**Hand-over note: car plant visit, logistics department**

They move parts on castered dollies and want a low-profile factory transport AGV: a flat driverless vehicle that drives under a dolly, lifts it off the floor, carries it and sets it down. They run and repair their own fleet and would take 100 a year.

- **Load:** 1,000 kg including the dolly. Lift 40 mm in at most 6 s, with the dolly's casters at least 15 mm off the floor.
- **Dolly (fixed):** underside 240 mm above the floor, 700 mm clear between casters, for 1,200 × 800 mm pallets.
- **Vehicle:** at most 1,600 mm long and 200 kg, the limit of their service lift. It must turn on the spot in a 2.5 m aisle.
- **Travel:** 2.2 m/s forwards when laden, gradients to 3%. If power fails it stops within 2 m. It reverses only to leave stations.
- **Duty:** one eight-hour shift per charge, half of it travelling laden.
- **Battery (they supply it, from their cars):** 44 V, 120 Ah, 410 × 310 × 150 mm, 28 kg.
- **Charging dock (exists):** two sprung floor pads, 420 mm between centres.
- **Halls:** dry, up to 35 °C, oily dust, floor steps to 5 mm. The body must clear 15 mm.
- **People walk alongside:** ISO 3691-4 applies. Where the lifting part comes down on the vehicle, 25 mm must stay free for fingers. Contact at the tail may press a leg with at most 300 N.
- **Cost:** works cost below €15,000 without the battery.

On our side: we are a sheet-metal and machining shop. There is no money for press tools or casting dies, and our tumbler takes nothing longer than 300 mm.

**Design reasoning**

## What fits under 240 mm

The battery sets the height. Upwards from the floor: 50 mm to the floor plate, 4 mm of plate, a 3 mm mat, 150 mm of battery, 6 mm free, a 4 mm stiffener, a 2.5 mm cover, and 2.5 mm more to the top of the load pads. That makes 222 mm, so 18 mm remain under the dolly. Nothing can be stacked on the battery, so the lift must work around it.

## Loads

- Laden mass: 1,000 + 175 = 1,175 kg.
- Travel on 3%, with 2% rolling resistance: 0.05 × 1,175 × 9.81 = 576 N, or 23 Nm at each 160 mm wheel. Accelerating at 0.5 m/s² adds 588 N, for 47 Nm.
- Lift: load and deck weigh about 1,030 kg, so 10.1 kN. Centred 250 mm behind the axle, it puts up to 3 kN on each rear corner.
- Braking at 2 m/s² pushes the deck forward with 1,030 × 2 = 2.1 kN.

## Main choices

| Question | Taken | Alternative | Why it loses |
|---|---|---|---|
| Wheels | Two driven wheels near the nose, two casters on a rocker | Driven axle in the middle, casters at both ends | It turns in a smaller circle, but the drive wheels need springs to keep their grip. The 2.5 m aisle doesn't ask for it. |
| Lift | Four cranks on two shafts, one motor | Scissor | Folded to 10°, it needs 10.1 / tan 10° = 57 kN of push. |
| | | Four screws | Four screws, nuts and thrust bearings to buy and to drive in step around the battery, against two plain shafts. |
| Tail protection | Foam bumper with contact strip, 0.2 m/s in reverse | Second safety scanner | Another costly sensor, for a vehicle that reverses only out of stations. |

## Two drives in line across the body

Gearbox, motor, brake and encoder take 70 + 102 + 28 + 18 = 218 mm a side. Starting 223 mm from the centre line, the two drives leave 10 mm between them, or 4 mm between the heads of their last screws, so no angle gear is needed. A 3.2 Nm motor through 11:1 gives about 33 Nm rated and 95 Nm peak, against 23 and 47.

At 2.2 m/s the motors turn at 2,890 rpm. Wound for 3,000 rpm at 48 V, they would bring only 2.1 m/s at the battery's 44 V, and 1.7 m/s at the 36 V of a nearly empty one, so they are wound for 3,000 rpm at 36 V. That takes a third more current: 32 A instead of 24 at rated torque, and 93 A instead of 70 at peak. The servo drives give 30 A and 80 A, which leaves 31 Nm rated and 81 Nm peak a wheel. The 23 Nm take 22 A and the 47 Nm 46 A for a few seconds, which the 4 mm² motor cables carry too.

A load centred 250 mm behind the axle puts 326 kg on each drive wheel; with the body's share it is about 378 kg, or 3.7 kN. The wheel overhangs its outer bearing by 22.5 mm and the bearings stand 41.5 mm apart, so the outer one carries 3.7 × 64 / 41.5 = 5.7 kN. A roller bearing goes there; a ball bearing inboard takes 2 kN and locates the axle.

The casters are bought. Their rocker tilts ±3°, which gives 11 mm over their 220 mm track, so all four wheels stay on the floor over a 5 mm step.

## Lifting 10 kN beside the battery

The throw is 20 mm. With the cranks level they need 10.1 kN × 0.02 m = 202 Nm, and by estimate 240 Nm with friction. The gearbox's 160 Nm through a 17:28 gear pair gives 263 Nm, rated at 260 after losses. At 42° a second, half a turn takes 4.3 s. For that the lift motor must turn at 2,950 rpm, and it is wound for 3,000 rpm at 48 V. At the battery's 44 V it brings 2,750 rpm and half a turn takes 4.6 s; at the 36 V of a nearly empty one, 2,250 rpm and 5.6 s. At the top the cranks stand at dead centre, so the load puts no torque on the drive.

A chain carries up to about half the torque to the front shaft: 120 Nm / 32.5 mm = 3.7 kN. The shafts stand 52 whole pitches apart, so all four cranks stand alike. Shims stand between the front bearing blocks and the bulkhead ahead of them; pulling a pair out moves the shaft forward and takes up slack.

Each crank's roller runs under a hardened block directly below the load pads, so the load passes straight down. The 20 mm shaft stub sees 3 kN × 33 mm = 99 Nm, about 155 MPa in the section that the keyway leaves, before its notch effect. Its fatigue strength there, with the crank's torque, must be worked out before release. The shafts slope by an estimated 14 arcmin at the bearings; spherical roller bearings allow 30.

## Keeping the deck captive

Rollers don't hold the deck lengthwise. Four bronze shoes in upright slots do, and shims behind them centre the deck. The pads are faced with oil-proof rubber, because the halls' dust is oily and the dolly mustn't slide in a hard stop. At 2 m/s² that takes a friction coefficient of 0.2, to be tested with oil on the pads. Skirts inside the deck guard the gap when it is raised.

## Stopping, and being touched

The spring-applied brakes give 2 × 8 Nm × 11 / 0.08 m = 2,200 N. That stops the laden vehicle in 1.3 m on the level. Down 3% it takes 1.5 m, plus the brakes' closing time.

In reverse at 0.3 m/s the stop would take 47 mm: 5 to close the strip, 18 during 60 ms of response and 24 of braking. Backing down 3% would add about 5 mm, and the sonar stands only 53 mm inside the bumper's edge. The safety controller therefore holds reversing to 0.2 m/s: down 3% the stop then takes 5 + 12 + 13 = 30 mm. The foam behind the strip is 70 mm thick at the sides and 112 mm at the tail.

## Pieces, for 100 vehicles a year

Without press tools or dies, flat sheet that locates itself by tabs is the cheapest frame. Panels too long for the tumbler have their edges broken by a cutter or by hand.

| Pieces | Material | Process and what it asks |
|---|---|---|
| Chassis plates | S355, 4 mm; drive plates 10 mm | Laser, welded; tabs and slots set the position |
| Deck frame | S355, 5 mm | Laser, bent; open corner seams |
| Nose, console, sills | S235, 3 to 4 mm | Laser, bent |
| Side covers, deck cover | Aluminium 5052 | Laser |
| Guide plates; shoes | S235; phosphor bronze | Laser with milled slot; turned |
| Shafts, axles, gear, pinion | 42CrMo4 | Turned, teeth hobbed, seats ground |
| Cranks, lift blocks | C45 | Milled; sawn, with hardened tracks |
| Bearing blocks, axle housings | Aluminium 6061 | Milled; turned |
| Wheel hubs; tyres | Aluminium 7075; polyurethane | Turned; moulded on over a rib |
| Bumper | Polyurethane foam | One mould without slides, all pockets from below |
| Scanner hood, sonar holder | PA12 | Laser sintered, no tool |

Motors, gearboxes, bearings, casters, chain, sensors and controls are bought.

## Power and wires

Plus runs along the left wall, minus and signals along the right, through grommets. No cable reaches the deck, so none flexes with the lift. A 100 A fuse and a contactor guard the supply. Two copper skis under the floor, 420 mm apart, meet the dock. Three fans blow filtered air past the computer and the radio.

## Assembly and service

1. Weld the chassis with a mandrel through both drive seats.
2. Fit rocker and charging contacts from below, then all trays of electrics but the computer's.
3. Slide in each wheel drive from outside, on eight screws.
4. Lower the rear lift shaft with its motor, then the front one. Close the chain with all cranks down.
5. Lower the computer's tray and the battery, then fit covers, console, bumper and nose.
6. Set the shoes in their slots, lower the deck, screw them to it, and fit pads and cover.

For a battery change, ten screws free the deck cover and four more, with three plugs, the module, which lifts out through a 468 × 490 mm window.

## Check against the brief

The model doesn't yet have the changes that this list asks for before release: it still has the narrow gaps at the arches and the console's cheeks, the high antenna and the weaker wheel drives, and lacks the added guards.

- **1,000 kg, 40 mm, 6 s:** met at 44 V; level cranks need an estimated 240 Nm, against 260 rated and 350 peak, and with starting and stopping the lift takes about 4.8 s. On a nearly empty battery it takes about 5.8 s, close to the limit; to be tested. If it takes longer, the lift motor too must be wound for 36 V.
- **Dolly's casters clear by 15 mm:** met; 262 − 240 = 22 mm, less the rubber's squash.
- **Under the dolly:** met by the body, which is 222 mm high. But the antenna's tip stands at 232, only 8 mm below the frame, and both casters on a 5 mm step take up about 7 of these. The last millimetre doesn't cover the tolerance of a swivelling whip, which must be shortened or leaned lower. Width over screw heads is 652 mm, which leaves 24 mm a side.
- **Length, mass:** met; 1,443 of 1,600 mm and 175 of 200 kg.
- **Turning in a 2.5 m aisle:** there is room, since the tail sweeps a 2.17 m circle. Starting a laden turn on the spot asks for more than the drives' rated torque; how much of their 81 Nm peak is to be worked out and tested.
- **2.2 m/s, 3%:** met on torque, 23 Nm a wheel against 31 rated. The motors then turn at 2,890 rpm, close to the 3,000 that they reach at 36 V, so full speed on a nearly empty battery is to be tested.
- **Stop within 2 m:** 1.5 m on 3%, plus brake lag; to be tested.
- **Eight hours:** four laden hours take 230 N × 2.2 m/s / 0.7 × 4 h = 2.9 kWh, and electronics about 1 kWh, of 5.3 kWh. Starts and empty trips come on top; to be tested.
- **Ground clearance, steps:** clearance met; 21 mm at the wheel flanges, about 20 laden, against 15. The rocker's 11 mm follow a 5 mm step, but starting with both drive wheels against one takes 3.7 kN × 28 mm = 104 Nm a wheel, and the drives peak at 81. For that the wheel drives must be made stronger.
- **Dock spacing:** met, 420 mm.
- **35 °C, oily dust:** to be tested at the computer, also with a clogging filter mat.
- **25 mm for fingers:** missed over the drive wheels, where 15 mm remain, and at the console's cheeks, where the sloping flanks of the deck's rear lip come within about 5 mm and can only push a finger aside. The rest of the console, the front panel and the camera keep 25. A sounder warns while the deck moves. Before release, the arches over the wheels and the console's cheeks, with the sensors on them, must be changed to leave 25 mm. The gaps that this opens under the raised deck must be guarded too, and the strength left above the arches worked out.
- **300 N on a leg:** estimated below 250 N; to be tested. The sonar stands 53 mm inside the bumper's edge, 23 mm beyond the stop from 0.2 m/s down 3%, so response must stay under 170 ms. Backing out of a station takes half as long again as at 0.3 m/s.
- **ISO 3691-4:** not shown; the safety functions' performance levels are to be worked out, and the detection of people tested.
- **Works cost:** not costed; to be done against the €15,000 before release. One lift motor, one scanner, laser-cut sheet and bought casters serve it.

One more weak spot: a hard step on the cover over the battery uses an estimated 3 of the 6 mm free; to be tested with 1.65 kN.

design.py (build123d, millimetres) builds the pieces and their assembly, and ends with product, the parts list, where each made piece names the folder of its shop programs. Its other words: bodies: what moves as one, the first standing still; joins: how the copies of a body hold; joints: a tree, each at 0 in the pose drawn; stops: copies that meet at the end of a range; couples: gears, screws, belts and cables; followers: pushed along until they touch; rolls: how it runs on the floor; cables: drawn only; order: each copy with the way it comes from, and how far; show: about six seconds of the product at work; along: threaded on before the wire is fixed; carries: the load of its use; yearly: how many are made in a year; spec: the ratings, loads, sizes and flows of such a product; drives: what moves each axis; tools: tool points with their payload; unit: two parts of one bought reducer or screw. Part 1 of 5:

FILE: design.py
"""Low-profile transport AGV: two driven wheels, two casters on a rocker, and a deck that four cranks lift by 40 mm.

The datum is the floor under the middle of the drive axle; +y points to the nose. The plates and covers of the body are
dimensioned from it, all other pieces from their own seat.
"""

import math

from build123d import *


SIDES = (-1, 1)
X, Y, Z = Vector(1, 0, 0), Vector(0, 1, 0), Vector(0, 0, 1)
CUT = Mode.SUBTRACT
PITCH = {3: 0.5, 4: 0.7, 5: 0.8, 6: 1, 8: 1.25}
CLEAR = {3: 3.4, 4: 4.5, 5: 5.5, 6: 6.6, 8: 9}
SUNK = {4: 4.8, 5: 5.5, 6: 6.6, 8: 9}  # the hole under a countersink
SUNK_HEAD = 2.24  # ISO 10642 head, in diameters
CLINCH = {4: 5.4, 6: 8.7}  # the hole for a self-clinching nut
CONICAL_T = 1.5  # DIN 6796 washer M6


def paired(points):
    """The points left and right of the centre line."""
    return [(s * p[0], *p[1:]) for s in SIDES for p in points]


def grid(us, vs):
    return [(u, v) for u in us for v in vs]


def ring(count, circle, start=0):
    turns = [math.radians(start + 360 * k / count) for k in range(count)]
    return [(circle / 2 * math.cos(a), circle / 2 * math.sin(a)) for a in turns]


# ---- Envelope
WIDTH, NOSE, TAIL, HEIGHT = 641, 372, -1068, 222
HALF = WIDTH / 2
PLATE, SHEET, SKIN = 4, 3, 2  # stock thicknesses
EDGE_BREAK = 0.3  # on the cut edges that a hand meets, by cutter, tumbler or hand brush; they are drawn square
FINGER = 25  # the gap that the lowered deck leaves over console, front panel and camera, ISO 13854; its arches stand 15 over the wheels

# ---- Wheel drives, as distances from the centre line
WHEEL_D, WHEEL_W, WHEEL_X, HUB_D = 160, 45, 275, 132
AXLE_Z = WHEEL_D / 2
HUB_CUP, HUB_RECESS = 15, 40  # from the wheel's inner face
SHAFT_D, SEAT_D, STUB_D = 30, 25, 20  # the axles' heads, all bearing seats, and the lift shafts' ends that take the cranks
PRESS, PLAY, LEAD_IN = 0.01, 0.03, 0.5  # bearing seats are k5, and every ring stands against a shoulder
BEARING_D, BEARING_W, RACE_D = 52, 15, 33.6  # bearing 6205
ROLLER_BEARING_W, ROLLER_RACE_D = 18, 31.5  # bearing NU 2205, of the same bore and outside
BEARING_SEAT_D, SHOULDER_D = BEARING_D - 0.02, 44  # N7
SLIP_SEAT_D = BEARING_D + 0.02  # H7, for the pinion's outer bearing, whose outer ring stands still under its load
SPACER_D, SPACER_W = 32, 6
BIG_KEY, SMALL_KEY, GEAR_KEY = (8, 7, 4), (6, 6, 3.5), (12, 8, 5)  # DIN 6885 B, square ended: width, height, depth in the shaft
WHEEL_KEY_L, AXLE_KEY_L = 22, 28  # two keys in the wheel, one in the gearbox: under 80 MPa at 95 Nm
DRIVE_PLATE_X, DRIVE_PLATE_T, SPIGOT_D, DRIVE_TAB = 258, 10, 84, (65, 95)
HOUSING_X, HOUSING_L, HOUSING_NOSE_D, FLANGE_D, FLANGE_T = 223, 66, 62, 118, 10
FLANGE_AT = DRIVE_PLATE_X + DRIVE_PLATE_T - HOUSING_X
PILOT_L, SEAL_W = 3, 5
BALL_SEAT = (PILOT_L, PILOT_L + BEARING_W)  # from the housing's inner face; this bearing locates the axle
ROLLER_SEAT = (HOUSING_L - SEAL_W - ROLLER_BEARING_W, HOUSING_L - SEAL_W)
AXLE_START, AXLE_END = -31, WHEEL_X + HUB_RECESS - 0.5 - HOUSING_X
WHEEL_KEY_AT, WHEEL_KEY_TURNS = AXLE_END - 1 - WHEEL_KEY_L, (0, 180)
FLANGE_HOLES, GEARBOX_HOLES, GEARBOX_BORE_DEPTH = ring(8, 102, 22.5), ring(4, 72, 45), 15
GEARBOX_D, GEARBOX_L, WHEEL_RATIO = 80, 70, 11
WHEEL_MOTOR_L, WHEEL_MOTOR_HOLES = 102, ring(4, 68, 45)
LIFT_MOTOR_W, LIFT_MOTOR_L, LIFT_MOTOR_HOLES = 60, 90, ring(4, 70, 45)
MOTOR_FLANGE, MOTOR_SHAFT_D, MOTOR_TAIL_D = 8, 14, 10
BRAKE_L, BRAKE_D, BRAKE_DISC_D, BRAKE_HOLES = 28, 78, 58, ring(4, 68, 22.5)  # both together stop the laden vehicle from full speed in 1.3 m
LIFT_BRAKE_D, LIFT_DISC_D, LIFT_BRAKE_HOLES = 58, 38, ring(3, 48, 60)
ENCODER_D, ENCODER_L, ENCODER_HOLES = 40, 18, ring(2, 32, 90)
WASHER_D, WASHER_T = 38, 5.5

# ---- Lift
THROW, LIFT_Z, FRONT_SHAFT_Y = 20, 165, 116
STROKE = 2 * THROW
CHAIN_PITCH, CHAIN_LINKS, SPROCKET_TEETH = 12.7, 120, 16  # ISO 606 08B-1
CHAIN_ROLLER_D, CHAIN_PLATE_H, CHAIN_INSIDE, TOOTH_W = 8.5, 11.8, 7.75, 7.2
SPROCKET_R = CHAIN_PITCH / 2 / math.sin(math.pi / SPROCKET_TEETH)
SHAFT_GAP = (CHAIN_LINKS - SPROCKET_TEETH) // 2 * CHAIN_PITCH  # a whole number of pitches, so that all four cranks stand alike
REAR_SHAFT_Y = FRONT_SHAFT_Y - SHAFT_GAP
SHAFT_YS = (FRONT_SHAFT_Y, REAR_SHAFT_Y)
SHIMS, SHIM_T, SPARE_SHIMS = 6, 1, 2  # each pair that is pulled draws the front shaft forward and takes 2 mm of slack out of the chain
TAKE_UP = (-SPARE_SHIMS * SHIM_T, SHIMS * SHIM_T)
FRONT_SHAFT_D, REAR_SHAFT_D, GEAR_SEAT_D = 35, 45, 40  # at the rated load the shafts slope up to 14 arcmin in their bearings, and the gear leans by 0.03 across its face
SPHERICAL_W = 23  # sealed spherical roller bearing BS2-2205, of the 6205's bore and outside; it follows 30 arcmin of slope and of the weldment's tilt
HUB_X, HUB_W, HUB_SPACER_W, COLLAR_D, SHAFT_END = 170, 28, 23, 48, 276
GEAR_X, CHAIN_X = HUB_X + HUB_SPACER_W, -HUB_X - TOOTH_W / 2
GEAR_SEAT_END = GEAR_X + HUB_W - 0.5  # the collar bears on the gear, not on the shaft
BLOCK_X, BLOCK_T, BLOCK_HALF, BLOCK_TOP, BLOCK_TIE_ZS = GEAR_X + HUB_W + SPACER_W, 25, 50, 200, (120, 186)
BLOCK_FEET = (-30, 30)
CRANK_X, CRANK_W, CRANK_R, CRANK_NOSE_R = BLOCK_X + BLOCK_T + 1, 25, 21, 14
GEAR_KEY_L, PINION_KEY_L, STUB_KEY_L = HUB_W, 32, 22
CRANK_KEY_X = SHAFT_END - STUB_KEY_L / 2
ROLLER_D, ROLLER_W, STUD_D, STUD_PITCH, STUD_PLAIN = 30, 14, 12, 1.5, 12  # track roller KR30
ROLLER_X = CRANK_X + CRANK_W + 1 + ROLLER_W / 2
MODULE, GEAR_TEETH, PINION_TEETH, BACKLASH, CROWN = 3, 28, 17, 0.2, 0.02
PINION_BEHIND = 7
PINION_BELOW = math.sqrt((MODULE * (GEAR_TEETH + PINION_TEETH) / 2) ** 2 - PINION_BEHIND ** 2)
PINION_Y, PINION_Z = REAR_SHAFT_Y - PINION_BEHIND, LIFT_Z - PINION_BELOW
LIFT_BOX_X, LIFT_BOX_L, LIFT_BOX_HOLES, LIFT_RATIO, PINION_STUB = 171, 125, ring(4, 70, 45), 256, 33
CRADLE_L, CRADLE_WALL, CRADLE_BORE_D, CRADLE_BORE_DEPTH = BLOCK_X - LIFT_BOX_X, 20, 11, 6.5  # the gearbox bracket
CRADLE_PLAN, CRADLE_THREAD = ((-43, 37), (-56, 42)), 18  # up and aft of the pinion's axis
CRADLE_POCKET = [(47, 31), (-31, 31, 7), (-31, -31, 7), (14, -31), (47, -55)]
CRADLE_SCREWS, CRADLE_DOWELS = [(-34, 34), (-34, -48), (8, -48)], [(-37, 10), (-12, -44)]
DOWEL_D, DOWEL_L, DOWEL_DEPTH = 6, 20, 11
CHAIN_GUIDE_Z, CHAIN_GUIDE_W, CHAIN_GUIDE_T, CHAIN_GUIDE_R, CHAIN_GUIDE_TRAVEL = 108, 28, 20, 8, 24  # its travel takes up as much as a pair of shims
CHAIN_GUIDE_HOLES = [(CHAIN_X + u, CHAIN_GUIDE_Z) for u in (-7, 7)]
SWITCH_R, SWITCH_X, SWITCH_L = 30, 170, 45
LIFT_BLOCK_W, LIFT_BLOCK_L, LIFT_BLOCK_HOLES, LIFT_BLOCK_THREAD = 12, 55, (-16, 16), 14

# ---- Casters and rocker
CASTER_X, CASTER_Y, CASTER_D, CASTER_W, TRAIL, CASTER_H = 110, -687, 100, 45, 30, 128
CASTER_HOLES = grid((-40, 40), (-30, 30))
ROCKER_L, ROCKER_W, ROCKER_T, ROCKER_BOSS, ROCK = 330, 80, 15, 48, 3
PIN_Z, PIN_D, BUSH_D, BUSH_L, BUSH_FLANGE = CASTER_H + ROCKER_BOSS / 2, 25, 32, 26, 1.5
BUFFER_X, BUFFER_H, SHELF_Z, SHELF_X = 135, 15, 165, (30, 176)
KEEPER_BITE, KEEPER_HOLES = 5, paired([(22, PIN_Z + 20)])

# ---- Chassis
WALL_X, WALL_TOP, FLOOR_Z, LOW_Z, ARCH_R = 296, 209, 50, 30, 86
WALL_OUT, FLOOR_TOP, LOW_TOP = WALL_X + PLATE, FLOOR_Z + PLATE, LOW_Z + PLATE
FRONT_Y, MID_Y = FRONT_SHAFT_Y + BLOCK_HALF + TAKE_UP[1], -ARCH_R - PLATE  # the bulkheads' rear faces
CROSS_Y, REAR_Y = REAR_SHAFT_Y - BLOCK_HALF - PLATE, CASTER_Y - ROCKER_W / 2 - 2 - PLATE
FRONT_FACE = FRONT_Y + PLATE
PIN_START, PIN_END = REAR_Y - PLATE - 6, CROSS_Y + PLATE + 3
TABS, TAB_PLAY = ((125, 145), (172, 192)), 0.2
WELL_X, WELL_Y, FLOOR_END = 200, (-772, CROSS_Y - 3), -945
GROMMET_HOLE, GROMMET_BORE = 32, 26
POWER_WAY, RETURN_WAY, MOTOR_WAY, SIGNAL_WAY, NOSE_WAY = (-234, 80), (178, 80), (176, 165), (214, 165), (205, 62)
TAIL_WAY, CONSOLE_WAY = (274, 95), (200, 150)
ARM_X = 242
RIB_X, RIB_H, RIB_END = WELL_X + 4, 40, -888
BRACE_X, BRACE_Z, DRIVER_HOLE = 226, 198, 10

# ---- Sides
SILL_TOP, SILL_SLOTS, SILL_END = 81, (-99, -209, -525, -650), -853
SILL_HOLES = [(286, y) for y in (-130, -290, -450, -610, -700)]
LOW_SCREW_Z, SEAM_Y = 68, -561
COVER_HOLES = [(-550, 157), (-550, 109), (-110, 190), *[(y, LOW_SCREW_Z) for y in SILL_SLOTS[:3]]]
REAR_GUIDE_HOLES = [(-575, 190), (-610, 190), (-720, 190), (SILL_SLOTS[3], LOW_SCREW_Z)]
FRONT_GUIDE_HOLES = [(100, 60), (150, 60), (55, 194), (75, 194)]
GUIDE_YS, GUIDE_Z, GUIDE_T = (110, -636), 137, 6
GUIDE_W, GUIDE_FLAT, GUIDE_PLAY, OVERTRAVEL = 16, 8, 0.5, 2  # the slot, and the shoe that runs in it
GUIDE_SHIMS, GUIDE_SHIM_T = 3, 0.5  # from none to six behind each shoe centre the deck and set its side play
VENT_AT, VENT_SLOTS, VENT_PITCH, VENT_W, VENT_L, FILTER = (-218, 131), 14, 10, 4, 50, (150, 70)  # the cooling air's inlet on the right

# ---- Deck
DECK_T, PAD_T, FACING_T, DECK_FRONT, DECK_REAR, RAIL_Z, DECK_LIP_Z = 5, 2.5, 2.5, 227, -815, 168, 195
DECK_TOP = HEIGHT - FACING_T - PAD_T
DECK_UNDER = DECK_TOP - DECK_T
DECK_BEND = 1.5 * DECK_T
DECK_KNEE = DECK_UNDER - DECK_BEND
LIFT_BLOCK_H = DECK_UNDER - (LIFT_Z - THROW + ROLLER_D / 2)
LIFT_BLOCKS = paired([(ROLLER_X + 1, y + THROW / 2) for y in SHAFT_YS])
RAIL_ARCH_D = WHEEL_D + 30
RAIL_TAB = [(160, RAIL_Z), (GUIDE_YS[0], 113, 12), (68, RAIL_Z)]
BRACKET_T, RAIL_STRIP_T = 5, 6
BRACKET_X = HALF - DECK_T - BRACKET_T
SHOE_X = BRACKET_X - GUIDE_SHIMS * GUIDE_SHIM_T
FRONT_BOLTS = [*grid((196, 99), (196, 176)), (165, 189)]
REAR_BOLTS = grid((-638, -700), (196, 177))
DECK_WINDOW_X, DECK_WINDOWS = 234, ((-45, 178), (-570, -80), (-735, -600))  # the battery lifts out through the second
SKIRT_X, SKIRT_YS, SKIRT_ZS = 305, (FRONT_FACE + 7, REAR_Y - 7 - SHEET), (RAIL_Z, RAIL_Z + 5)
APRON_X, APRON_FLARE, SIDE_SKIRT_ZS = 230, 14, (134, 110)  # the deep part of the rear lip, and the skirts beside it
LID_HALF, LID_Y = 244, (-760, 216)
STIFFENER_T, STIFFENER_PLAY = 4, 2
LID_HOLES = [*paired([(220, y) for y in (205, -62, -585, -749)]), (0, 205), (0, -749)]
PAD_X, PAD_W = 286, 64
PAD_ROWS = {"front pad": (18, 250, (45, 202, 241)), "middle strip": (-440, 17, (-420, -215, -5)), "rear pad": (-700, -441, (-455, -570, -680)), "rear strip": (-808, -701, (-788,))}
PAD_HOLES = {name: grid((-18, 16), rows) for name, (_, _, rows) in PAD_ROWS.items()}
LEDGE_HOLES = [(u, v) for u, v in PAD_HOLES["front pad"] if v > DECK_FRONT]

# ---- Nose
TRAY_TOP, TRAY_END, TRAY_SLOTS, TRAY_BOLTS = 92, 84, (173, 297), [(266, 53), (296, 53)]
CHEEK_X, CHEEK_END, CHEEK_TOP, PANEL_HOLES = 234, 275, 212, paired([(200, 110), (200, 150)])
SCANNER_X, SCANNER_Y, SCANNER_Z, SCANNER_W, SCANNER_H = -150, 300, 58, 102, 130
SCANNER_TRUNNION, YOKE_HOLES = (286, 128), (-30, 30)
HOLDER_Y, HOLDER_X, HOLDER_TOP = DECK_FRONT + 6, (SHEET - CHEEK_X, -89), 205
HOLDER_BOLTS, SPARE_HOLES, HOOD_HOLES = [(264, 196), (246, 196), (246, 160)], [(266, 136), (252, 136)], [(-200, 198), (-120, 198)]
HOOD_Z, HOOD_TOP, HOOD_FRONT, HOOD_FALL = 182, 216, 357, 0.14  # its skirt ends above the scanner's window
CAMERA_AT, CAMERA_HOLES, CAMERA_H = (52, 240), paired([(40, 0)]), RAIL_Z - FINGER - TRAY_TOP
FRONT_LAMP, FRONT_STOP, FRONT_EYE, FRONT_SPOT_AT = (283, 333), (295, 272), (204, 130), (0, 62)
RESCUE_AT, SOUNDER_AT = (140, 128), (-205, 62)

# ---- Console and bumper
CONSOLE_X, CONSOLE_Y, CONSOLE_FACET, CREASE_Z, CONSOLE_TOP = 240, -916, 38, 157, 213
FACET_Y = CONSOLE_Y + CONSOLE_FACET
CONSOLE_FOOT_HOLES, FACET_SCREW_Z = [(222, -755), (222, -845)], (119, 155)
BUTTON_HOLE, STEM_L = 22.5, 30  # for M22 devices, IEC 60947-5-1
LAMP_SPOT, BUTTON_UP = (192, 40), 26  # across, and up the slope
BUTTON_XS = {"green": -138, "red": -99, "blue": 99, "stop": 138}
YELLOW_AT, BEACON_AT, ANTENNA_AT, SPOT_LEAD_AT = (58, 137), (-126, 121), (-185, 144), (-44, 104)
WHIP_LEAN, WHIP_L, WHIP_OUT = 45, 122, 28
SONAR_Z, SONAR_TILT, SONAR_HOLES, SONAR_RING, SONAR_RING_T, SONAR_NECK = 120, 10, grid((-27, 27), (102, 130)), 36, 10, 28
SONAR_RING_HALF, SONAR_CHEEK_X, SONAR_CHEEK_T, SONAR_SIDE_HOLES = 23, 23.1, 3, [(v, -SONAR_RING_T / 2) for v in (-12, -4)]
BUMPER_LEAD_AT, BUMPER_LEAD_HALF = (120, 67), 8  # the contact strip's lead and half its channel's width
LEAD_WAYS, LEAD_HOLE = [SPOT_LEAD_AT, (0, SONAR_Z), BUMPER_LEAD_AT], 10
SPOT_PLATE_HOLES, SPOT_HOLES, SPOT_DIP = paired([(38, 36)]), [(0, 28), (0, 58)], 6  # the beam meets the floor 2 m behind
DOME_AT, DOME_HOLES, REAR_EYE = (-795, 126), ring(2, 84, 45), (-854, 185)
BUMPER_Z, BUMPER_R, BUMPER_EDGE, BUMPER_GAP = (40, 87), 140, 5, 1
BUMPER_PLATE_W, BUMPER_PLATE_T = 22, 8
BUMPER_HOLES = paired([(x, FLOOR_END + BUMPER_PLATE_W / 2) for x in (160, 55)])
STRIP_INSET, STRIP_T, STRIP_ZS = 5, 5, (44, 72)  # the contact strip, just behind the foam's skin

# ---- Electrics
BATTERY, BATTERY_AT, BATTERY_DECK = (310, 410, 150), (0, -300), 136
BATTERY_HOLES, BATTERY_PINS = [grid(xs, (-194, 194)) for xs in ((-135, 135), (0,))]
BATTERY_SLINGS, SLING_LAND = grid((-60, 60), (-192, 192)), 28  # on the end plates, level with the lid: the collar of a DIN 580 M8 eye bolt seats, and its ring turns free
TRAY_T, EAR_T, SOCKET_H = 6, 4.5, 6
SERVO, SERVO_Y, SERVO_XS = (100, 90, 36), 105, (-110, 0, 110)
SERVO_PORTS = {"power": (-36, -30), "motor": (-12, -30), "brake": (12, -30), "encoder": (36, -30), "bus in": (-30, 30), "aux": (0, 30), "bus out": (30, 30)}
SAFETY_PORTS = dict(zip(("bus", "left stop", "scanner", "left encoder", "right encoder", "right stop", "monitor", "rescue", "computer", "supply", "rear stop", "reset", "front spot", "sounder", "bumper"),
                        [(u, v) for v in (32, 16, 0, -16, -32) for u in (-22, 0, 22)]))
CONVERTER_PORTS = dict(zip(("in", "safety", "rescue", "spare", "enable", "computer", "fans", "board"), [(u, v) for v in (33, 11, -11, -33) for u in (-16, 16)]))
MONITOR_PORTS = dict(zip(("link", "enable", "wake", "shunt", "spare", "precharge", "cells", "charge coil", "main coil"), [(u, v) for v in (18, 0, -18) for u in (-22, 0, 22)]))
FEED_PORTS, FEED_INLET_Z, RESISTOR_PORT = [(0, v) for v in range(-36, 37, 18)], 46, (6, -30)
SHELF_PORTS, SHELF_PORT_Z = range(-39, 40, 13), 14
COOLING_HOLES, SWITCH_FEET = grid((-55, 55), (54, 156)), [(190, FRONT_SHAFT_Y + v) for v in (-12, 12)]
CONTROL_X, CONTROL_HOLES = 241, grid((212, 270), (-107, -423))
SAFETY, CONVERTER, MONITOR = (70, 80, 75), (66, 90, 36), (66, 56, 24)
SAFETY_Y, CONVERTER_Y, MONITOR_Y = -155, -275, -378
COMPUTER, RADIO, SHELF_UNIT_X = (124, 104, 28), (110, 104, 28), 88
SHELF_Y, SHELF_MID = (CROSS_Y + REAR_Y + PLATE) / 2, sum(SHELF_X) / 2
FIN_PITCH, FIN_GAP, FIN_H = 8, 5, 12
FAN_W, FAN_T, FAN_WAY_D, FAN_HOLES = 40, 20, 34, grid((-16, 16), (-16, 16))
FAN_WAYS = [(x, 188) for x in (-SHELF_UNIT_X, SHELF_UNIT_X - 26, SHELF_UNIT_X + 26)]  # 6 l/s through the fins and under the tray keep the computer within 25 K of the hall
FAN_BOLTS = [(x + u, z + v) for x, z in FAN_WAYS for u, v in FAN_HOLES if v > 0]
MOUNT_D, MOUNT_H, MOUNT_X, MOUNT_YS = 15, 12, 165, (-52, 52)
POWER_BLOCK, POWER_BLOCK_X, RESISTOR, RESISTOR_XS, BAY_Y = (30, 90, 60), -100, (30, 90, 26), (20, 135), -66
POWER_POSTS, POST_H, TERMINAL_H = [(-226, -414), (-196, -242), (-212, -125)], 52, 36  # a driver reaches each through the deck's window, beside the chain
BUS_X, FUSE_Y, FUSE_SPAN, CONTACTOR_YS, CONTACTOR_SPAN, PRECHARGE_Y = -212, -350, 64, (-268, -216), 22, -170
CONTACTOR_X, LOAD_X, CONTACTOR_EARS = BUS_X - CONTACTOR_SPAN / 2, BUS_X - CONTACTOR_SPAN, 58
BUS_YS = (FUSE_Y + FUSE_SPAN / 2, *CONTACTOR_YS, PRECHARGE_Y)
FUSE, SHUNT, PRECHARGE = (30, 84, 24), (20, 66, 14), (20, 40, 16)
SHUNT_AT, SHUNT_SPAN, SHUNT_H = (180, -385), 50, 22
ISOLATOR_AT, ISOLATOR_W, ISOLATOR_D, ISOLATOR_L, KNOB_D = (-462, 120), 52, 40, 38, 36  # in the right wall, between sill and rail
ISOLATOR_HOLES, ISOLATOR_POLES = grid((-20, 20), (-20, 20)), paired([(11, 0)])
CONTACT_X, CONTACT_Y, CONTACT_W, CONTACT_T, CONTACT_RAMP = 210, -466, 26, 5, 25  # they hang lower than all that passes the dock before them
CONTACT_BLOCK, CONTACT_BORE, CONTACT_HOLES, CONTACT_BLOCK_HOLES, CONTACT_POST_H = (30, 64, 20), 13, [(0, -15), (0, 15)], [(0, -24), (0, 24)], 35
LOOM_Z, LOOM_RING = 92, 34
BOARD, BOARD_Y, BOARD_POST = (180, 64, 1.6), -824, 10
BOARD_HOLES, SPLASH_Y = grid((-85, 0, 85), (-27, 27)), -776
BOARD_COVER, BOARD_COVER_LIP, BOARD_COVER_POST = (230, 76), 6, 35
BOARD_PLUGS = {"left lamp": (-68, -23), "green": (-52, -23), "red": (-35, -23), "beacon": (-22, -23), "spot": (-11, -23), "sonar": (12, -23), "blue": (44, -23), "right lamp": (66, -23),
               "supply": (66, 23), "bus": (46, 23), "front lamps": (-66, 23)}


# ======== Modelling features

def outline(points):
    """A face through corners (u, v); a third number rounds that corner."""
    corners, edges = [], []
    for before, here, after in zip([points[-1], *points], points, [*points[1:], points[0]]):
        p = Vector(here[:2])
        if len(here) < 3:
            corners.append([p])
            continue
        a, b = (Vector(before[:2]) - p).normalized(), (Vector(after[:2]) - p).normalized()
        half = math.radians(a.get_angle(b)) / 2
        reach = here[2] / math.tan(half)
        corners.append([p + a * reach, p + (a + b).normalized() * (here[2] / math.sin(half) - here[2]), p + b * reach])
    for corner, after in zip(corners, [*corners[1:], corners[0]]):
        if len(corner) == 3:
            edges.append(Edge.make_three_point_arc(*corner))
        if (corner[-1] - after[0]).length > 1e-6:
            edges.append(Edge.make_line(corner[-1], after[0]))
    return Face(Wire(edges))


def shape(points, mode=Mode.ADD):
    add(outline(points), mode=mode)


def symmetric(points):
    """A whole outline from its right half."""
    return [*points, *[(-p[0], *p[1:]) for p in reversed(points)]]


def area(us, vs, r=0, mode=Mode.ADD):
    shape([(u, v, r)[:3 if r else 2] for u, v in ((us[0], vs[0]), (us[1], vs[0]), (us[1], vs[1]), (us[0], vs[1]))], mode)


def window(us, vs, r=10):
    area(us, vs, r, CUT)


def holes(points, d):
    with Locations(*points):
        Circle(d / 2, mode=CUT)


def slots(points, d, travel):
    """Upright slots, with the lower centre at each point."""
    with Locations(*[(u, v + travel / 2) for u, v in points]):
        SlotCenterToCenter(travel, d, rotation=90, mode=CUT)


def tab_slots(us, zs):
    window((us[0] - TAB_PLAY / 2, us[1] + TAB_PLAY / 2), (zs[0] - TAB_PLAY / 2, zs[1] + TAB_PLAY / 2), 0)


def lobe(big, small, reach, turn):
    """Two circles joined by their tangents."""
    slope = math.asin((big - small) / reach)
    c, s = math.cos(slope), math.sin(slope)
    top, tip = (big * s, big * c), (reach + small * s, small * c)
    under, back = (tip[0], -tip[1]), (top[0], -top[1])
    edges = [Edge.make_line(top, tip), Edge.make_three_point_arc(tip, (reach + small, 0), under), Edge.make_line(under, back), Edge.make_three_point_arc(back, (-big, 0), top)]
    add(Face(Wire(edges)).rotate(Axis.Z, turn))


def block(xs, ys, zs, r=0, mode=Mode.ADD):
    corners = [(u, v, r)[:3 if r else 2] for u, v in ((xs[0], ys[0]), (xs[1], ys[0]), (xs[1], ys[1]), (xs[0], ys[1]))]
    extrude(Pos(0, 0, zs[0]) * outline(corners), zs[1] - zs[0], dir=Z, mode=mode)


def rod(d, z0, z1, at=((0, 0),), mode=Mode.ADD):
    with Locations(*[(x, y, (z0 + z1) / 2) for x, y in at]):
        Cylinder(d / 2, abs(z1 - z0), mode=mode)


def bore(d, z0, z1, at=((0, 0),)):
    rod(d, z0, z1, at, CUT)


def turned(profile, mode=Mode.ADD):
    """Revolves (diameter, z) corners about z."""
    revolve(Plane.XZ * outline([(p[0] / 2, *p[1:]) for p in profile]), Axis.Z, mode=mode)


def hexagon(flats, z0, z1, mode=Mode.ADD):
    extrude(Pos(0, 0, z0) * outline(ring(6, flats / math.cos(math.pi / 6))), z1 - z0, dir=Z, mode=mode)


def drill(places, d, depth):
    with Locations(*places):
        Cylinder(d / 2, depth, align=(Align.CENTER, Align.CENTER, Align.MAX), mode=CUT)


def countersink(places, size, depth):
    with Locations(*places):
        CounterSinkHole(SUNK[size] / 2, SUNK_HEAD * size / 2, depth, 90)


def keyway_top(d, key):
    return d / 2 - key[2] + key[1] + 0.3


def chamfered(d, z0, z1, way=1):
    """The wall of a bore (or, with way -1, of a disc) with a lead-in at both ends."""
    return [(d + 2 * way * LEAD_IN, z0), (d, z0 + LEAD_IN), (d, z1 - LEAD_IN), (d + 2 * way * LEAD_IN, z1)]


def keyed_bore(d, key, z0, z1, turns=(0,)):  # the keyway's corners are drawn sharp; the broach rounds them
    turned([(0, z0), *chamfered(d, z0, z1), (0, z1)], CUT)
    for turn in turns:
        with Locations(Rot(0, 0, turn) * Pos(0, 0, z0)):
            Box(keyway_top(d, key), key[0], z1 - z0, align=(Align.MIN, Align.CENTER, Align.MIN), mode=CUT)


def keyseat(d, key, zs, turn=0):
    """Straight between zs; the cutter's round ends lie beyond."""
    with BuildSketch(Plane((d / 2 - key[2], 0, sum(zs) / 2), Z, X)) as seat:
        SlotCenterToCenter(abs(zs[1] - zs[0]), key[0])
    extrude(seat.sketch.rotate(Axis.Z, turn), d, mode=CUT)


def fold(plane, a, b, out, t, angle, radius=None):
    """Bends the sheet that lies on the plane along its edge a-b; the inner radius is t unless given. Gives the flange's plane."""
    a, b, n, r = plane.from_local_coords(a), plane.from_local_coords(b), plane.z_dir, radius or t
    along = (plane.x_dir * out[0] + plane.y_dir * out[1]).cross(n)
    axis = Axis(a + n * (t + r if angle > 0 else -r), along * math.copysign(1, angle))
    revolve(Face(Wire.make_polygon([a, b, b + n * t, a + n * t])), axis, abs(angle))
    origin = axis.position + ((a + b) / 2 - axis.position).rotate(Axis((0, 0, 0), axis.direction), abs(angle))
    return Plane(origin, along, n.rotate(Axis((0, 0, 0), axis.direction), abs(angle)))


def flange(plane, corners, t):
    """A flat of sheet on the plane, through corners in space."""
    flat = [plane.to_local_coords(Vector(c)) for c in corners]
    extrude(plane * outline([(p.X, p.Y) for p in flat]), t, dir=plane.z_dir)


def gear_outline(teeth):
    """Involute teeth of 20 degrees, the first on +x."""
    # The roots are drawn sharp; the hob rounds them
    pitch = MODULE * teeth / 2
    base, tip, root = pitch * math.cos(math.radians(20)), pitch + MODULE, pitch - 1.25 * MODULE
    involute = lambda r: math.tan(a := math.acos(min(base / r, 1))) - a
    half = lambda r: (math.pi * MODULE / 2 - BACKLASH) / 2 / pitch + involute(pitch) - involute(r)
    at = lambda r, a: Vector(r * math.cos(a), r * math.sin(a))
    radii, edges = [max(base, root) + (tip - max(base, root)) * (k / 5) ** 1.5 for k in range(6)], []
    for k in range(teeth):
        mid, step = 2 * math.pi * k / teeth, 2 * math.pi / teeth
        rise, fall = [at(r, mid - half(r)) for r in radii], [at(r, mid + half(r)) for r in reversed(radii)]
        foot, after = at(root, mid + half(root)), at(root, mid + step - half(root))
        edges += [Edge.make_spline(rise), Edge.make_three_point_arc(rise[-1], at(tip, mid), fall[0]), Edge.make_spline(fall), Edge.make_three_point_arc(foot, at(root, mid + step / 2), after)]
        if base > root:
            edges += [Edge.make_line(at(root, mid - half(root)), rise[0]), Edge.make_line(fall[-1], foot)]
    return Face(Wire(edges))


# ======== Places

def place(origin, z=Z, x=None):
    return Plane(origin=origin, x_dir=x, z_dir=z).location


def on_sides(x, points, way=1):
    """Places (y, z) on both sides, looking outward."""
    return [place((s * x, y, z), X * s * way, Y) for s in SIDES for y, z in points]


def on_y(y, points, way):
    return [place((x, y, z), Y * way, X) for x, z in points]


def on_z(z, points, way=1):
    return [place((x, y, z), Z * way, X) for x, y in points]


def within(frames, z, points=((0, 0),), way=1):
    return [frame * p for frame in frames for p in on_z(z, points, way)]


def across(x, y=0, z=AXLE_Z, sides=SIDES):
    """Places on a cross shaft: z points outward, x up to the keyway."""
    return [place((s * x, y, z), X * s, Z) for s in sides]


def on_shafts(x):
    return [p for y in SHAFT_YS for p in across(x, y, LIFT_Z)]


def ears(size):
    return [(0, s * (size[1] / 2 + 6)) for s in SIDES]


def poles(span):
    return [(0, s * span / 2) for s in SIDES]


def key_in(frames, d, key, z=0, turns=(0,)):
    """Places of keys that begin at z."""
    return [frame * Rot(0, 0, turn) * place((d / 2 - key[2], 0, z), X, Z) for frame in frames for turn in turns]


def spots(frames, points):
    """Where points of placed pieces fall on the plan."""
    return [tuple((frame * Pos(*p)).position)[:2] for frame in frames for p in points]


HOUSINGS, WHEELS = across(HOUSING_X), across(WHEEL_X)
WHEEL_MOTORS = across(HOUSING_X - GEARBOX_L)
LIFT_BOX, LIFT_MOTOR = [across(x, PINION_Y, PINION_Z, [1])[0] for x in (LIFT_BOX_X, LIFT_BOX_X - LIFT_BOX_L)]
BRAKES = [*within(WHEEL_MOTORS, -WHEEL_MOTOR_L), *within([LIFT_MOTOR], -LIFT_MOTOR_L)]
ENCODERS = within(BRAKES, -BRAKE_L)
MESH = math.degrees(math.atan2(-PINION_BEHIND, PINION_BELOW))
PINION_TURN = (MESH + (MESH + 180) * GEAR_TEETH / PINION_TEETH + 180 / PINION_TEETH) % (360 / PINION_TEETH)
PINION = LIFT_BOX * Rot(0, 0, PINION_TURN)
PINION_TEETH_AT = (CRADLE_WALL + 1, CRADLE_L - 1)  # wider than the gear
PINION_SEATS = [(CRADLE_WALL - BEARING_W, CRADLE_WALL), (CRADLE_L, CRADLE_L + BEARING_W)]
CRANKS = on_shafts(CRANK_X)
ROLLERS = within(CRANKS, CRANK_W, [(-THROW, 0)])
BLOCKS = on_shafts(BLOCK_X)
BEARINGS = [*within(HOUSINGS, BALL_SEAT[0]), *[LIFT_BOX * Pos(0, 0, z) for z, _ in PINION_SEATS]]
SHIM_PLACES = [Pos(s * (BLOCK_X + BLOCK_T / 2), FRONT_Y - k * SHIM_T) for k in range(SHIMS) for s in SIDES]
SWITCHES = [place((GEAR_X - 2, FRONT_SHAFT_Y + s * SWITCH_R, LIFT_Z), X, Z) for s in SIDES]
CASTERS = on_z(CASTER_H, paired([(CASTER_X, CASTER_Y)]))
GROMMETS = [*on_y(MID_Y, [POWER_WAY, RETURN_WAY, MOTOR_WAY, SIGNAL_WAY], 1), *on_y(FRONT_Y, [NOSE_WAY], 1), *on_y(CROSS_Y, [TAIL_WAY], 1), *on_y(REAR_Y, paired([CONSOLE_WAY]), 1)]

SERVOS = on_z(LOW_TOP + TRAY_T, [(x, SERVO_Y) for x in SERVO_XS])
SAFETY_AT, CONVERTER_AT, MONITOR_AT = on_z(FLOOR_TOP + TRAY_T, [(CONTROL_X, y) for y in (SAFETY_Y, CONVERTER_Y, MONITOR_Y)])
MOUNTS, SHELF_TRAY_Z = paired([(MOUNT_X, SHELF_Y + v) for v in MOUNT_YS]), SHELF_Z + PLATE + MOUNT_H
RADIO_AT, COMPUTER_AT = [Pos(s * SHELF_UNIT_X, SHELF_Y, SHELF_TRAY_Z + PLATE) for s in SIDES]
POWER_BLOCK_AT, *RESISTORS = [place((x, BAY_Y, LOW_TOP), Z, -Y) for x in (POWER_BLOCK_X, *RESISTOR_XS)]
FUSE_PLACE, PRECHARGE_PLACE = Pos(BUS_X, FUSE_Y, FLOOR_TOP + TRAY_T), place((CONTACTOR_X, PRECHARGE_Y, FLOOR_TOP + TRAY_T), Z, -Y)
ISOLATOR_PLACE, SHUNT_PLACE = on_sides(WALL_OUT, [ISOLATOR_AT])[1], Pos(*SHUNT_AT, FLOOR_TOP)
FANS = on_y(CROSS_Y + PLATE, FAN_WAYS, 1)
CONTACTS = on_z(FLOOR_Z - CONTACT_BLOCK[2], paired([(CONTACT_X, CONTACT_Y)]))  # where block and post stand on the copper
CONTACTORS = on_z(FLOOR_TOP + TRAY_T, [(CONTACTOR_X, y) for y in CONTACTOR_YS])
TERMINAL_Z, BATTERY_Z, BOARD_Z = FLOOR_TOP + TRAY_T + TERMINAL_H, FLOOR_TOP + SHEET, FLOOR_TOP + SHEET + BOARD_POST
COVER_Z, FUSE_IN, BOARD_COVER_Z = FLOOR_TOP + TRAY_T + POST_H, (BUS_X, FUSE_Y - FUSE_SPAN / 2), BOARD_Z + BOARD[2] + BOARD_COVER_POST
SERVO_EARS = spots(SERVOS, ears(SERVO))
CONTROL_EARS = [p for at, size in ((SAFETY_AT, SAFETY), (CONVERTER_AT, CONVERTER), (MONITOR_AT, MONITOR)) for p in spots([at], ears(size))]
POWER_EARS = [*spots([FUSE_PLACE], ears(FUSE)), *spots([PRECHARGE_PLACE], ears(PRECHARGE)), *spots(CONTACTORS, paired([(CONTACTOR_EARS / 2, 0)]))]
FLOOR_EARS = spots([SHUNT_PLACE], ears(SHUNT))
BAY_EARS = [*spots([POWER_BLOCK_AT], ears(POWER_BLOCK)), *spots(RESISTORS, ears(RESISTOR))]
SHELF_EARS = spots([RADIO_AT, COMPUTER_AT], ears(COMPUTER))
BATTERY_FEET, MAT_HOLES = [spots([Pos(*BATTERY_AT)], points) for points in (BATTERY_HOLES, BATTERY_PINS)]
BOARD_FEET = spots([Pos(0, BOARD_Y)], BOARD_HOLES)
BOARD_CORNERS, BOARD_MIDDLE = [p for p in BOARD_FEET if p[0]], [p for p in BOARD_FEET if not p[0]]
FRONT_BLOCK_FEET, REAR_BLOCK_FEET = [paired([(BLOCK_X + BLOCK_T / 2, y + v) for v in BLOCK_FEET]) for y in SHAFT_YS]
BLOCK_TIES = paired([(BLOCK_X + BLOCK_T / 2, z) for z in BLOCK_TIE_ZS])
LIFT_BLOCK_BOLTS = [(x, y + v) for x, y in LIFT_BLOCKS for v in LIFT_BLOCK_HOLES]
PAD_BOLTS = {name: paired([(PAD_X + u, v) for u, v in points]) for name, points in PAD_HOLES.items()}

FACE = Plane((0, CONSOLE_Y, 0), X, -Y)
SLOPE = Plane((0, CONSOLE_Y, CREASE_Z), X, (0, -1, 1))
FACET_X = CONSOLE_X - CONSOLE_FACET
FACETS = [Plane((s * FACET_X, CONSOLE_Y, 0), (s, 1, 0), (s, -1, 0)) for s in SIDES]
FACET_SCREWS = [place(f.origin + f.x_dir * 27 + Z * z, f.z_dir, Z) for f in FACETS for z in FACET_SCREW_Z]
SETBACK = 2 * SHEET * math.tan(math.pi / 8)  # of a 45 degree bend in the console's sheet


def on_face(plane, points, z=0):
    return within([plane.location], z, points)


LAMPS = [*on_face(SLOPE, paired([LAMP_SPOT])), *on_z(TRAY_TOP, paired([FRONT_LAMP]))]
BUTTONS = [*on_face(SLOPE, [(BUTTON_XS[c], BUTTON_UP) for c in ("green", "red", "blue")]), *on_face(FACE, [YELLOW_AT])]
STOPS = [*on_face(SLOPE, [(BUTTON_XS["stop"], BUTTON_UP)]), *on_z(TRAY_TOP, paired([FRONT_STOP]))]
BEACON, ANTENNA, SONAR_MOUNT = on_face(FACE, [BEACON_AT, ANTENNA_AT, (0, SONAR_Z)])
SONAR_AXIS = Rot(-SONAR_TILT, 0, 0) * Pos(0, 0, SONAR_RING)
SONAR = SONAR_MOUNT * SONAR_AXIS
SONAR_SIDE_SCREWS = on_sides(SONAR_CHEEK_X + SONAR_CHEEK_T, SONAR_SIDE_HOLES)
RESCUE, FRONT_SPOT, SOUNDER = [on_y(y, [at], 1)[0] for y, at in ((FRONT_FACE + SHEET, RESCUE_AT), (NOSE, FRONT_SPOT_AT), (FRONT_FACE, SOUNDER_AT))]
CONSOLE_DEVICES, TRAY_DEVICES = [*LAMPS[:2], *BUTTONS, STOPS[0], BEACON], [*LAMPS[2:], *STOPS[1:]]
LIP_START, LIP_BEND = 4, 45 + SONAR_TILT
LIP = Pos(0, LIP_START, 2 * SHEET) * Rot(0, 0, 180) * Rot(LIP_BEND, 0, 0) * Pos(0, 0, -2 * SHEET)  # the spot bracket's lip, on the slope
SPOT = SLOPE.location * LIP * Pos(0, 0, SHEET)
DOMES = on_sides(CONSOLE_X, [DOME_AT])
EYES = [*on_sides(CONSOLE_X, [REAR_EYE]), *on_sides(CHEEK_X, [FRONT_EYE])]
SCANNER, CAMERA = Pos(SCANNER_X, SCANNER_Y, SCANNER_Z), Pos(*CAMERA_AT, TRAY_TOP)
YOKE_BOLTS = [(SCANNER_X + u, SCANNER_TRUNNION[1]) for u in YOKE_HOLES]
CORRIDOR_YS = (-215, -300)
LOOM_HOLDERS = on_z(FLOOR_TOP, [(TAIL_WAY[0], REAR_SHAFT_Y), *[(RETURN_WAY[0], y) for y in CORRIDOR_YS]])  # one keeps its loom from the crank, two stand beside the battery
BIG_CLINCHED = {  # the sheets that hold self-clinching nuts, and where these stand on their backs
    "Left nose arm": on_y(NOSE - 2 * PLATE, paired(TRAY_BOLTS)[:2], -1), "Right nose arm": on_y(NOSE - 2 * PLATE, TRAY_BOLTS, -1),
    "Floor plate": on_z(FLOOR_Z, BATTERY_FEET, -1), "Front bulkhead": on_y(FRONT_Y, PANEL_HOLES, -1), "Scanner bracket": on_sides(CHEEK_X - 2 * SHEET, HOLDER_BOLTS, -1)[:3],
    "Left console cheek": on_z(FLOOR_TOP + SHEET, paired(CONSOLE_FOOT_HOLES)[:2]), "Right console cheek": on_z(FLOOR_TOP + SHEET, CONSOLE_FOOT_HOLES)}
SMALL_CLINCHED = {
    "Left console cheek": within(FACET_SCREWS[:2], -2 * SHEET, way=-1), "Right console cheek": within(FACET_SCREWS[2:], -2 * SHEET, way=-1),
    "Console panel": within([*on_face(FACE, SONAR_HOLES), *on_face(SLOPE, SPOT_PLATE_HOLES)], -SHEET, way=-1)}


# ======== Chassis weldment

def on_facet(y, gap=0):
    """A rounded corner in line with the console's right facet."""
    return CONSOLE_X + y - FACET_Y + gap, y - gap, 11


def make_floor_plate():  # its tail follows the console, and leaves the bumper's foam room to give
    with BuildPart() as p:
        with BuildSketch():
            shape(symmetric([(WALL_X, MID_Y), (WALL_X, REAR_Y), (CONSOLE_X, REAR_Y, 2), on_facet(FACET_Y), on_facet(FLOOR_END)]))
            window((-WELL_X, WELL_X), WELL_Y, 30)
            holes(spots(CONTACTS, [(0, 0)]), 22)
            holes(REAR_BLOCK_FEET, CLEAR[8])
            holes(BATTERY_FEET, CLINCH[6])
            holes([*paired(CONSOLE_FOOT_HOLES), *BUMPER_HOLES], CLEAR[6])
            holes(spots(CONTACTS, CONTACT_BLOCK_HOLES), CLEAR[4])
            holes([*paired(SILL_HOLES), *CONTROL_HOLES, *POWER_POSTS, *FLOOR_EARS, *MAT_HOLES], 4)
            holes(BOARD_FEET, 3)
        extrude(amount=PLATE)
    return p.part


def make_drive_floor():
    with BuildPart() as p:
        with BuildSketch():
            area((-DRIVE_PLATE_X, DRIVE_PLATE_X), (-ARCH_R, FRONT_Y))
            for s in SIDES:
                window((s * (DRIVE_PLATE_X - 8), s * (DRIVE_PLATE_X + 8)), (-40, 40), 4)  # clears the flange screws
            slots([(x, y + TAKE_UP[0]) for x, y in FRONT_BLOCK_FEET], CLEAR[8], TAKE_UP[1] - TAKE_UP[0])
            holes([*COOLING_HOLES, *SWITCH_FEET, *BAY_EARS], 4)
        extrude(amount=PLATE)
    return p.part


def wheel_arch():
    holes([(0, AXLE_Z)], 2 * ARCH_R)
    window((-ARCH_R, ARCH_R), (0, AXLE_Z), 0)


def make_side_wall():  # one blank serves both sides; the right wall takes the isolator
    with BuildPart() as p:
        with BuildSketch(Plane.YZ):
            shape([(REAR_Y, FLOOR_Z), (0, FLOOR_Z), (0, LOW_Z), (FRONT_FACE, LOW_Z), (FRONT_FACE, WALL_TOP), (REAR_Y, WALL_TOP)])
            wheel_arch()
            for y, zs in grid((FRONT_Y, MID_Y, CROSS_Y, REAR_Y), TABS):
                tab_slots((y, y + PLATE), zs)
            for ys in ((-420, -330), (-300, -135)):
                window(ys, (90, 172), 15)
            holes([ISOLATOR_AT], ISOLATOR_D + 2)
            holes([*COVER_HOLES, *REAR_GUIDE_HOLES, *FRONT_GUIDE_HOLES, *spots([Pos(*ISOLATOR_AT)], ISOLATOR_HOLES)], 4)
        extrude(amount=PLATE)
    return p.part


def bulkhead_blank(bottom):
    area((-WALL_X, WALL_X), (bottom, WALL_TOP))
    for zs in TABS:
        area((-WALL_OUT, WALL_OUT), zs)


def drive_plate_slots():
    for x in (-DRIVE_PLATE_X - DRIVE_PLATE_T, DRIVE_PLATE_X):
        tab_slots((x, x + DRIVE_PLATE_T), DRIVE_TAB)


def make_front_bulkhead():
    with BuildPart() as p:
        with BuildSketch(Plane.XZ):
            bulkhead_blank(LOW_Z)
            drive_plate_slots()
            for s in SIDES:
                window((s * 15, s * 170), (110, 180), 15)
            holes([NOSE_WAY], GROMMET_HOLE)
            holes([SOUNDER_AT], BUTTON_HOLE)
            holes(BLOCK_TIES, CLEAR[8])
            holes(PANEL_HOLES, CLINCH[6])
        extrude(amount=-PLATE)
    return p.part


def make_middle_bulkhead():
    with BuildPart() as p:
        with BuildSketch(Plane.XZ):
            bulkhead_blank(LOW_Z)
            drive_plate_slots()
            window((CHAIN_X - 14, CHAIN_X + 14), (CHAIN_GUIDE_Z + 10, WALL_TOP + 10), 3)
            for xs in ((-140, -20), (5, 130)):
                window(xs, (105, 175), 15)
            holes([POWER_WAY, RETURN_WAY, MOTOR_WAY, SIGNAL_WAY], GROMMET_HOLE)
            holes(CHAIN_GUIDE_HOLES, 4)
        extrude(amount=-PLATE)
    return p.part


def make_caster_bulkhead():
    with BuildPart() as p:
        with BuildSketch(Plane.XZ):
            bulkhead_blank(FLOOR_TOP)
            holes([TAIL_WAY], GROMMET_HOLE)
            holes(FAN_WAYS, FAN_WAY_D)
            holes(FAN_BOLTS, 3)
            holes([(0, PIN_Z)], PIN_D)
            holes(BLOCK_TIES, CLEAR[8])
        extrude(amount=-PLATE)
    return p.part


def make_rear_bulkhead():
    with BuildPart() as p:
        with BuildSketch(Plane.XZ):
            bulkhead_blank(FLOOR_TOP)
            window((-RIB_X - PLATE, RIB_X + PLATE), (0, 118), 20)  # the casters swing through it
            holes(paired([CONSOLE_WAY]), GROMMET_HOLE)
            holes([(0, PIN_Z)], PIN_D)
            holes(KEEPER_HOLES, 4)
            holes(BLOCK_TIES, DRIVER_HOLE)  # a driver reaches the rear bearing blocks' screws through them
        extrude(amount=-PLATE)
    return p.part

def make_drive_plate():
    with BuildPart() as p:
        with BuildSketch(Plane.YZ):
            shape([(-ARCH_R, LOW_Z), (-60, LOW_Z), (-50, 23), (50, 23), (60, LOW_Z), (FRONT_Y, LOW_Z), (FRONT_Y, 120), (90, 120, 20), (55, 160, 20), (-ARCH_R, 160)])
            for y in (MID_Y, FRONT_Y):  # the tabs set it in both bulkheads
                area((y, y + PLATE), DRIVE_TAB)
            holes([(0, AXLE_Z)], SPIGOT_D)
            holes([(u, AXLE_Z + v) for u, v in FLANGE_HOLES], 8)
        extrude(amount=DRIVE_PLATE_T)
    return p.part


def make_stop_shelf():
    with BuildPart() as p:
        with BuildSketch():
            Rectangle(SHELF_X[1] - SHELF_X[0], CROSS_Y - REAR_Y - PLATE)
            holes([(MOUNT_X - SHELF_MID, v) for v in MOUNT_YS], 4)
        extrude(amount=PLATE)
    return p.part


def make_bay_brace():  # with the shelves it boxes the two bulkheads against a blow on the casters
    with BuildPart() as p:
        with BuildSketch():
            Rectangle(WALL_X - BRACE_X, CROSS_Y - REAR_Y - PLATE)
        extrude(amount=PLATE)
    return p.part


def make_tail_rib():  # carries a foot on the bumper
    top = FLOOR_TOP + RIB_H
    with BuildPart() as p:
        with BuildSketch(Plane.YZ):
            shape([(CROSS_Y, FLOOR_TOP), (CROSS_Y, top), (RIB_END + 50, top, 20), (RIB_END, FLOOR_TOP + 12, 4), (RIB_END, FLOOR_TOP)])
        extrude(amount=PLATE)
    return p.part


def make_right_nose_arm():
    web, start, top = Plane.YZ.offset(ARM_X), NOSE - 3 * PLATE, TRAY_TOP - PLATE
    with BuildPart() as p:
        with BuildSketch(web):
            shape([(FRONT_FACE, LOW_TOP), (start, LOW_TOP), (start, top - 5), (start - 6, top - 5), (start - 11, top), (FRONT_FACE, top)])
            window((255, 345), (41, 62), 8)
        extrude(amount=PLATE)
        fold(web, (start, LOW_TOP), (start, top - 5), (1, 0), PLATE, 90)
        with BuildSketch(Plane.XZ.offset(PLATE - NOSE)):
            area((ARM_X + 2 * PLATE, 308), (LOW_TOP, top - 5))
            holes(TRAY_BOLTS, CLINCH[6])
        extrude(amount=PLATE)
    return p.part


def mirrored(piece):
    with BuildPart() as p:
        add(mirror(piece, Plane.YZ, mode=Mode.PRIVATE))
    return p.part


def make_left_nose_arm():
    return mirrored(make_right_nose_arm())


# ======== Sides

def make_side_cover():
    with BuildPart() as p:
        with BuildSketch(Plane.YZ):
            area((SEAM_Y + 0.5, -40), (FLOOR_TOP, WALL_TOP - 2), 3)
            wheel_arch()
            holes(COVER_HOLES, CLEAR[4])
        extrude(amount=SKIN)
    return p.part


def make_right_side_cover():  # it lets the cooling air in, and comes off over the isolator
    with BuildPart() as p:
        add(make_side_cover())
        with BuildSketch(Plane.YZ):
            area(*[(c - ISOLATOR_W / 2 - 1, c + ISOLATOR_W / 2 + 1) for c in ISOLATOR_AT], 6)
            with Locations(VENT_AT), GridLocations(VENT_PITCH, 0, VENT_SLOTS, 1):
                SlotCenterToCenter(VENT_L, VENT_W, rotation=90)
        extrude(amount=SKIN, mode=CUT)
    return p.part


def guide_slot(y):
    """Longer than the stroke, so that the cranks never drive the shoe into its end."""
    slots([(y, GUIDE_Z - GUIDE_FLAT / 2)], GUIDE_W, GUIDE_FLAT + STROKE + OVERTRAVEL)


def guide_plate_sinks(points):
    """The deck passes over these screws, so they lie flush; both faces are countersunk, and one plate serves either side."""
    return [place((x, y, z), X * s) for s, x in zip(SIDES, (0, GUIDE_T)) for y, z in points]


def make_rear_guide_plate():
    with BuildPart() as p:
        with BuildSketch(Plane.YZ):
            area((REAR_Y, SEAM_Y), (FLOOR_TOP, WALL_TOP - 2), 3)
            guide_slot(GUIDE_YS[1])
        extrude(amount=GUIDE_T)
        countersink(guide_plate_sinks(REAR_GUIDE_HOLES), 4, GUIDE_T)
    return p.part


def make_front_guide_plate():
    with BuildPart() as p:
        with BuildSketch(Plane.YZ):
            area((40, FRONT_FACE), (FLOOR_Z, WALL_TOP - 2), 3)
            wheel_arch()
            guide_slot(GUIDE_YS[0])
        extrude(amount=GUIDE_T)
        countersink(guide_plate_sinks(FRONT_GUIDE_HOLES), 4, GUIDE_T)
    return p.part


def make_right_sill():
    base, edge, end, knee = Plane.XY.offset(FLOOR_Z - SHEET), HALF - 2 * SHEET, SILL_END + 2 * SHEET, FLOOR_Z + SHEET
    inner = CONSOLE_X + BUMPER_GAP
    with BuildPart() as p:
        with BuildSketch(base):
            shape([(274, MID_Y - 1), (274, REAR_Y - 1, 3), (inner, REAR_Y - 1), (inner, end), (edge - 3, end), (edge - 3, end + 3), (edge, end + 3), (edge, MID_Y - 1)])
            holes(SILL_HOLES, CLEAR[4])
        extrude(amount=SHEET)
        fold(base, (edge, end + 3), (edge, MID_Y - 1), (1, 0), SHEET, 90)
        fold(base, (inner, end), (edge - 3, end), (0, -1), SHEET, 90)
        with BuildSketch(Plane.YZ.offset(HALF - SHEET)):
            shape([(SILL_END, knee), (MID_Y - 1, knee), (MID_Y - 1, SILL_TOP, 2), (SILL_END, SILL_TOP)])
            slots([(y, LOW_SCREW_Z - 5) for y in SILL_SLOTS], 6, 10)  # a key reaches the cover screws through them
        extrude(amount=SHEET)
        block((inner, HALF - SHEET - 0.5), (SILL_END, SILL_END + SHEET), (knee, BUMPER_Z[1]))
    return p.part


def make_left_sill():
    return mirrored(make_right_sill())


# ======== Deck

def make_deck_frame():  # its corner seams stay open, not welded and ground
    top, knee, outer, relief = Plane.XY.offset(DECK_UNDER), DECK_KNEE, DECK_BEND + DECK_T, 5
    edge, front, rear = HALF - outer, DECK_FRONT - outer, DECK_REAR + outer
    with BuildPart() as p:
        with BuildSketch(top):
            shape(symmetric([(edge - relief, rear), (edge - relief, rear + relief, 4), (edge, rear + relief), (edge, front - relief), (edge - relief, front - relief, 4), (edge - relief, front)]))
            for ys in DECK_WINDOWS:
                window((-DECK_WINDOW_X, DECK_WINDOW_X), ys, 12)
            holes([*LID_HOLES, *[(x, y) for points in PAD_BOLTS.values() for x, y in points if y < front]], 4)
        extrude(amount=DECK_T)
        countersink(on_z(DECK_TOP, LIFT_BLOCK_BOLTS), 6, DECK_T)
        for s in SIDES:
            fold(top, (s * edge, rear + relief), (s * edge, front - relief), (s, 0), DECK_T, -90, DECK_BEND)
            with BuildSketch(Plane.YZ.offset(s * (HALF - DECK_T))):
                shape([(DECK_FRONT, knee), (DECK_FRONT, RAIL_Z, 3), *RAIL_TAB, (-725, RAIL_Z, 20), (DECK_REAR, DECK_LIP_Z), (DECK_REAR, knee)])
                holes([(0, AXLE_Z)], RAIL_ARCH_D)
                holes([*FRONT_BOLTS, *REAR_BOLTS], CLEAR[6])
                holes([(GUIDE_YS[0], GUIDE_Z)], 11)
            extrude(amount=s * DECK_T)
        for y, s, bottom in ((front, 1, RAIL_Z), (rear, -1, DECK_LIP_Z)):
            fold(top, (relief - edge, y), (edge - relief, y), (0, s), DECK_T, -90, DECK_BEND)
            block((DECK_T + 0.5 - HALF, HALF - DECK_T - 0.5), (y + s * DECK_BEND, y + s * outer), (bottom, knee))
        with BuildSketch(Plane.XZ.offset(-DECK_REAR)):  # the apron stays behind the console's roof when the deck is up; its flanks wipe a finger aside
            shape(symmetric([(APRON_X, RAIL_Z), (APRON_X + APRON_FLARE, DECK_LIP_Z)]))
        extrude(amount=-DECK_T)
    return p.part


def make_rail_strip():  # with the skirts it keeps fingers from under the raised deck
    with BuildPart() as p:
        with BuildSketch(Plane.YZ):
            area((-614, 82), (RAIL_Z, RAIL_Z + 16))
            holes([(0, AXLE_Z)], RAIL_ARCH_D)
        extrude(amount=RAIL_STRIP_T)
    return p.part


def make_front_skirt():
    with BuildPart() as p:
        with BuildSketch(Plane.XZ):
            shape(symmetric([(SKIRT_X, SKIRT_ZS[0], 4), (SKIRT_X, DECK_UNDER)]))
        extrude(amount=-SHEET)
    return p.part


def make_rear_skirt():
    with BuildPart() as p:
        with BuildSketch(Plane.XZ):
            shape(symmetric([(SKIRT_X, SKIRT_ZS[1], 4), (SKIRT_X, DECK_UNDER)]))
            window((-40, 40), (PIN_Z, KEEPER_HOLES[0][1] + 18), 5)  # it stays clear of the keeper plate and its screws
        extrude(amount=-SHEET)
    return p.part


def make_side_skirt():  # it runs inside the console's cheek, from the apron to the rear skirt
    (high, low), lip, end = SIDE_SKIRT_ZS, DECK_REAR + DECK_T, SKIRT_YS[1]
    with BuildPart() as p:
        with BuildSketch(Plane.YZ):
            shape([(DECK_REAR, high, 3), (end - 32, high), (end - 18, low, 3), (end, low, 3), (end, DECK_UNDER), (lip + DECK_BEND, DECK_UNDER), (lip, DECK_KNEE), (lip, RAIL_Z - 0.5), (DECK_REAR, RAIL_Z - 0.5)])
        extrude(amount=SHEET)
    return p.part
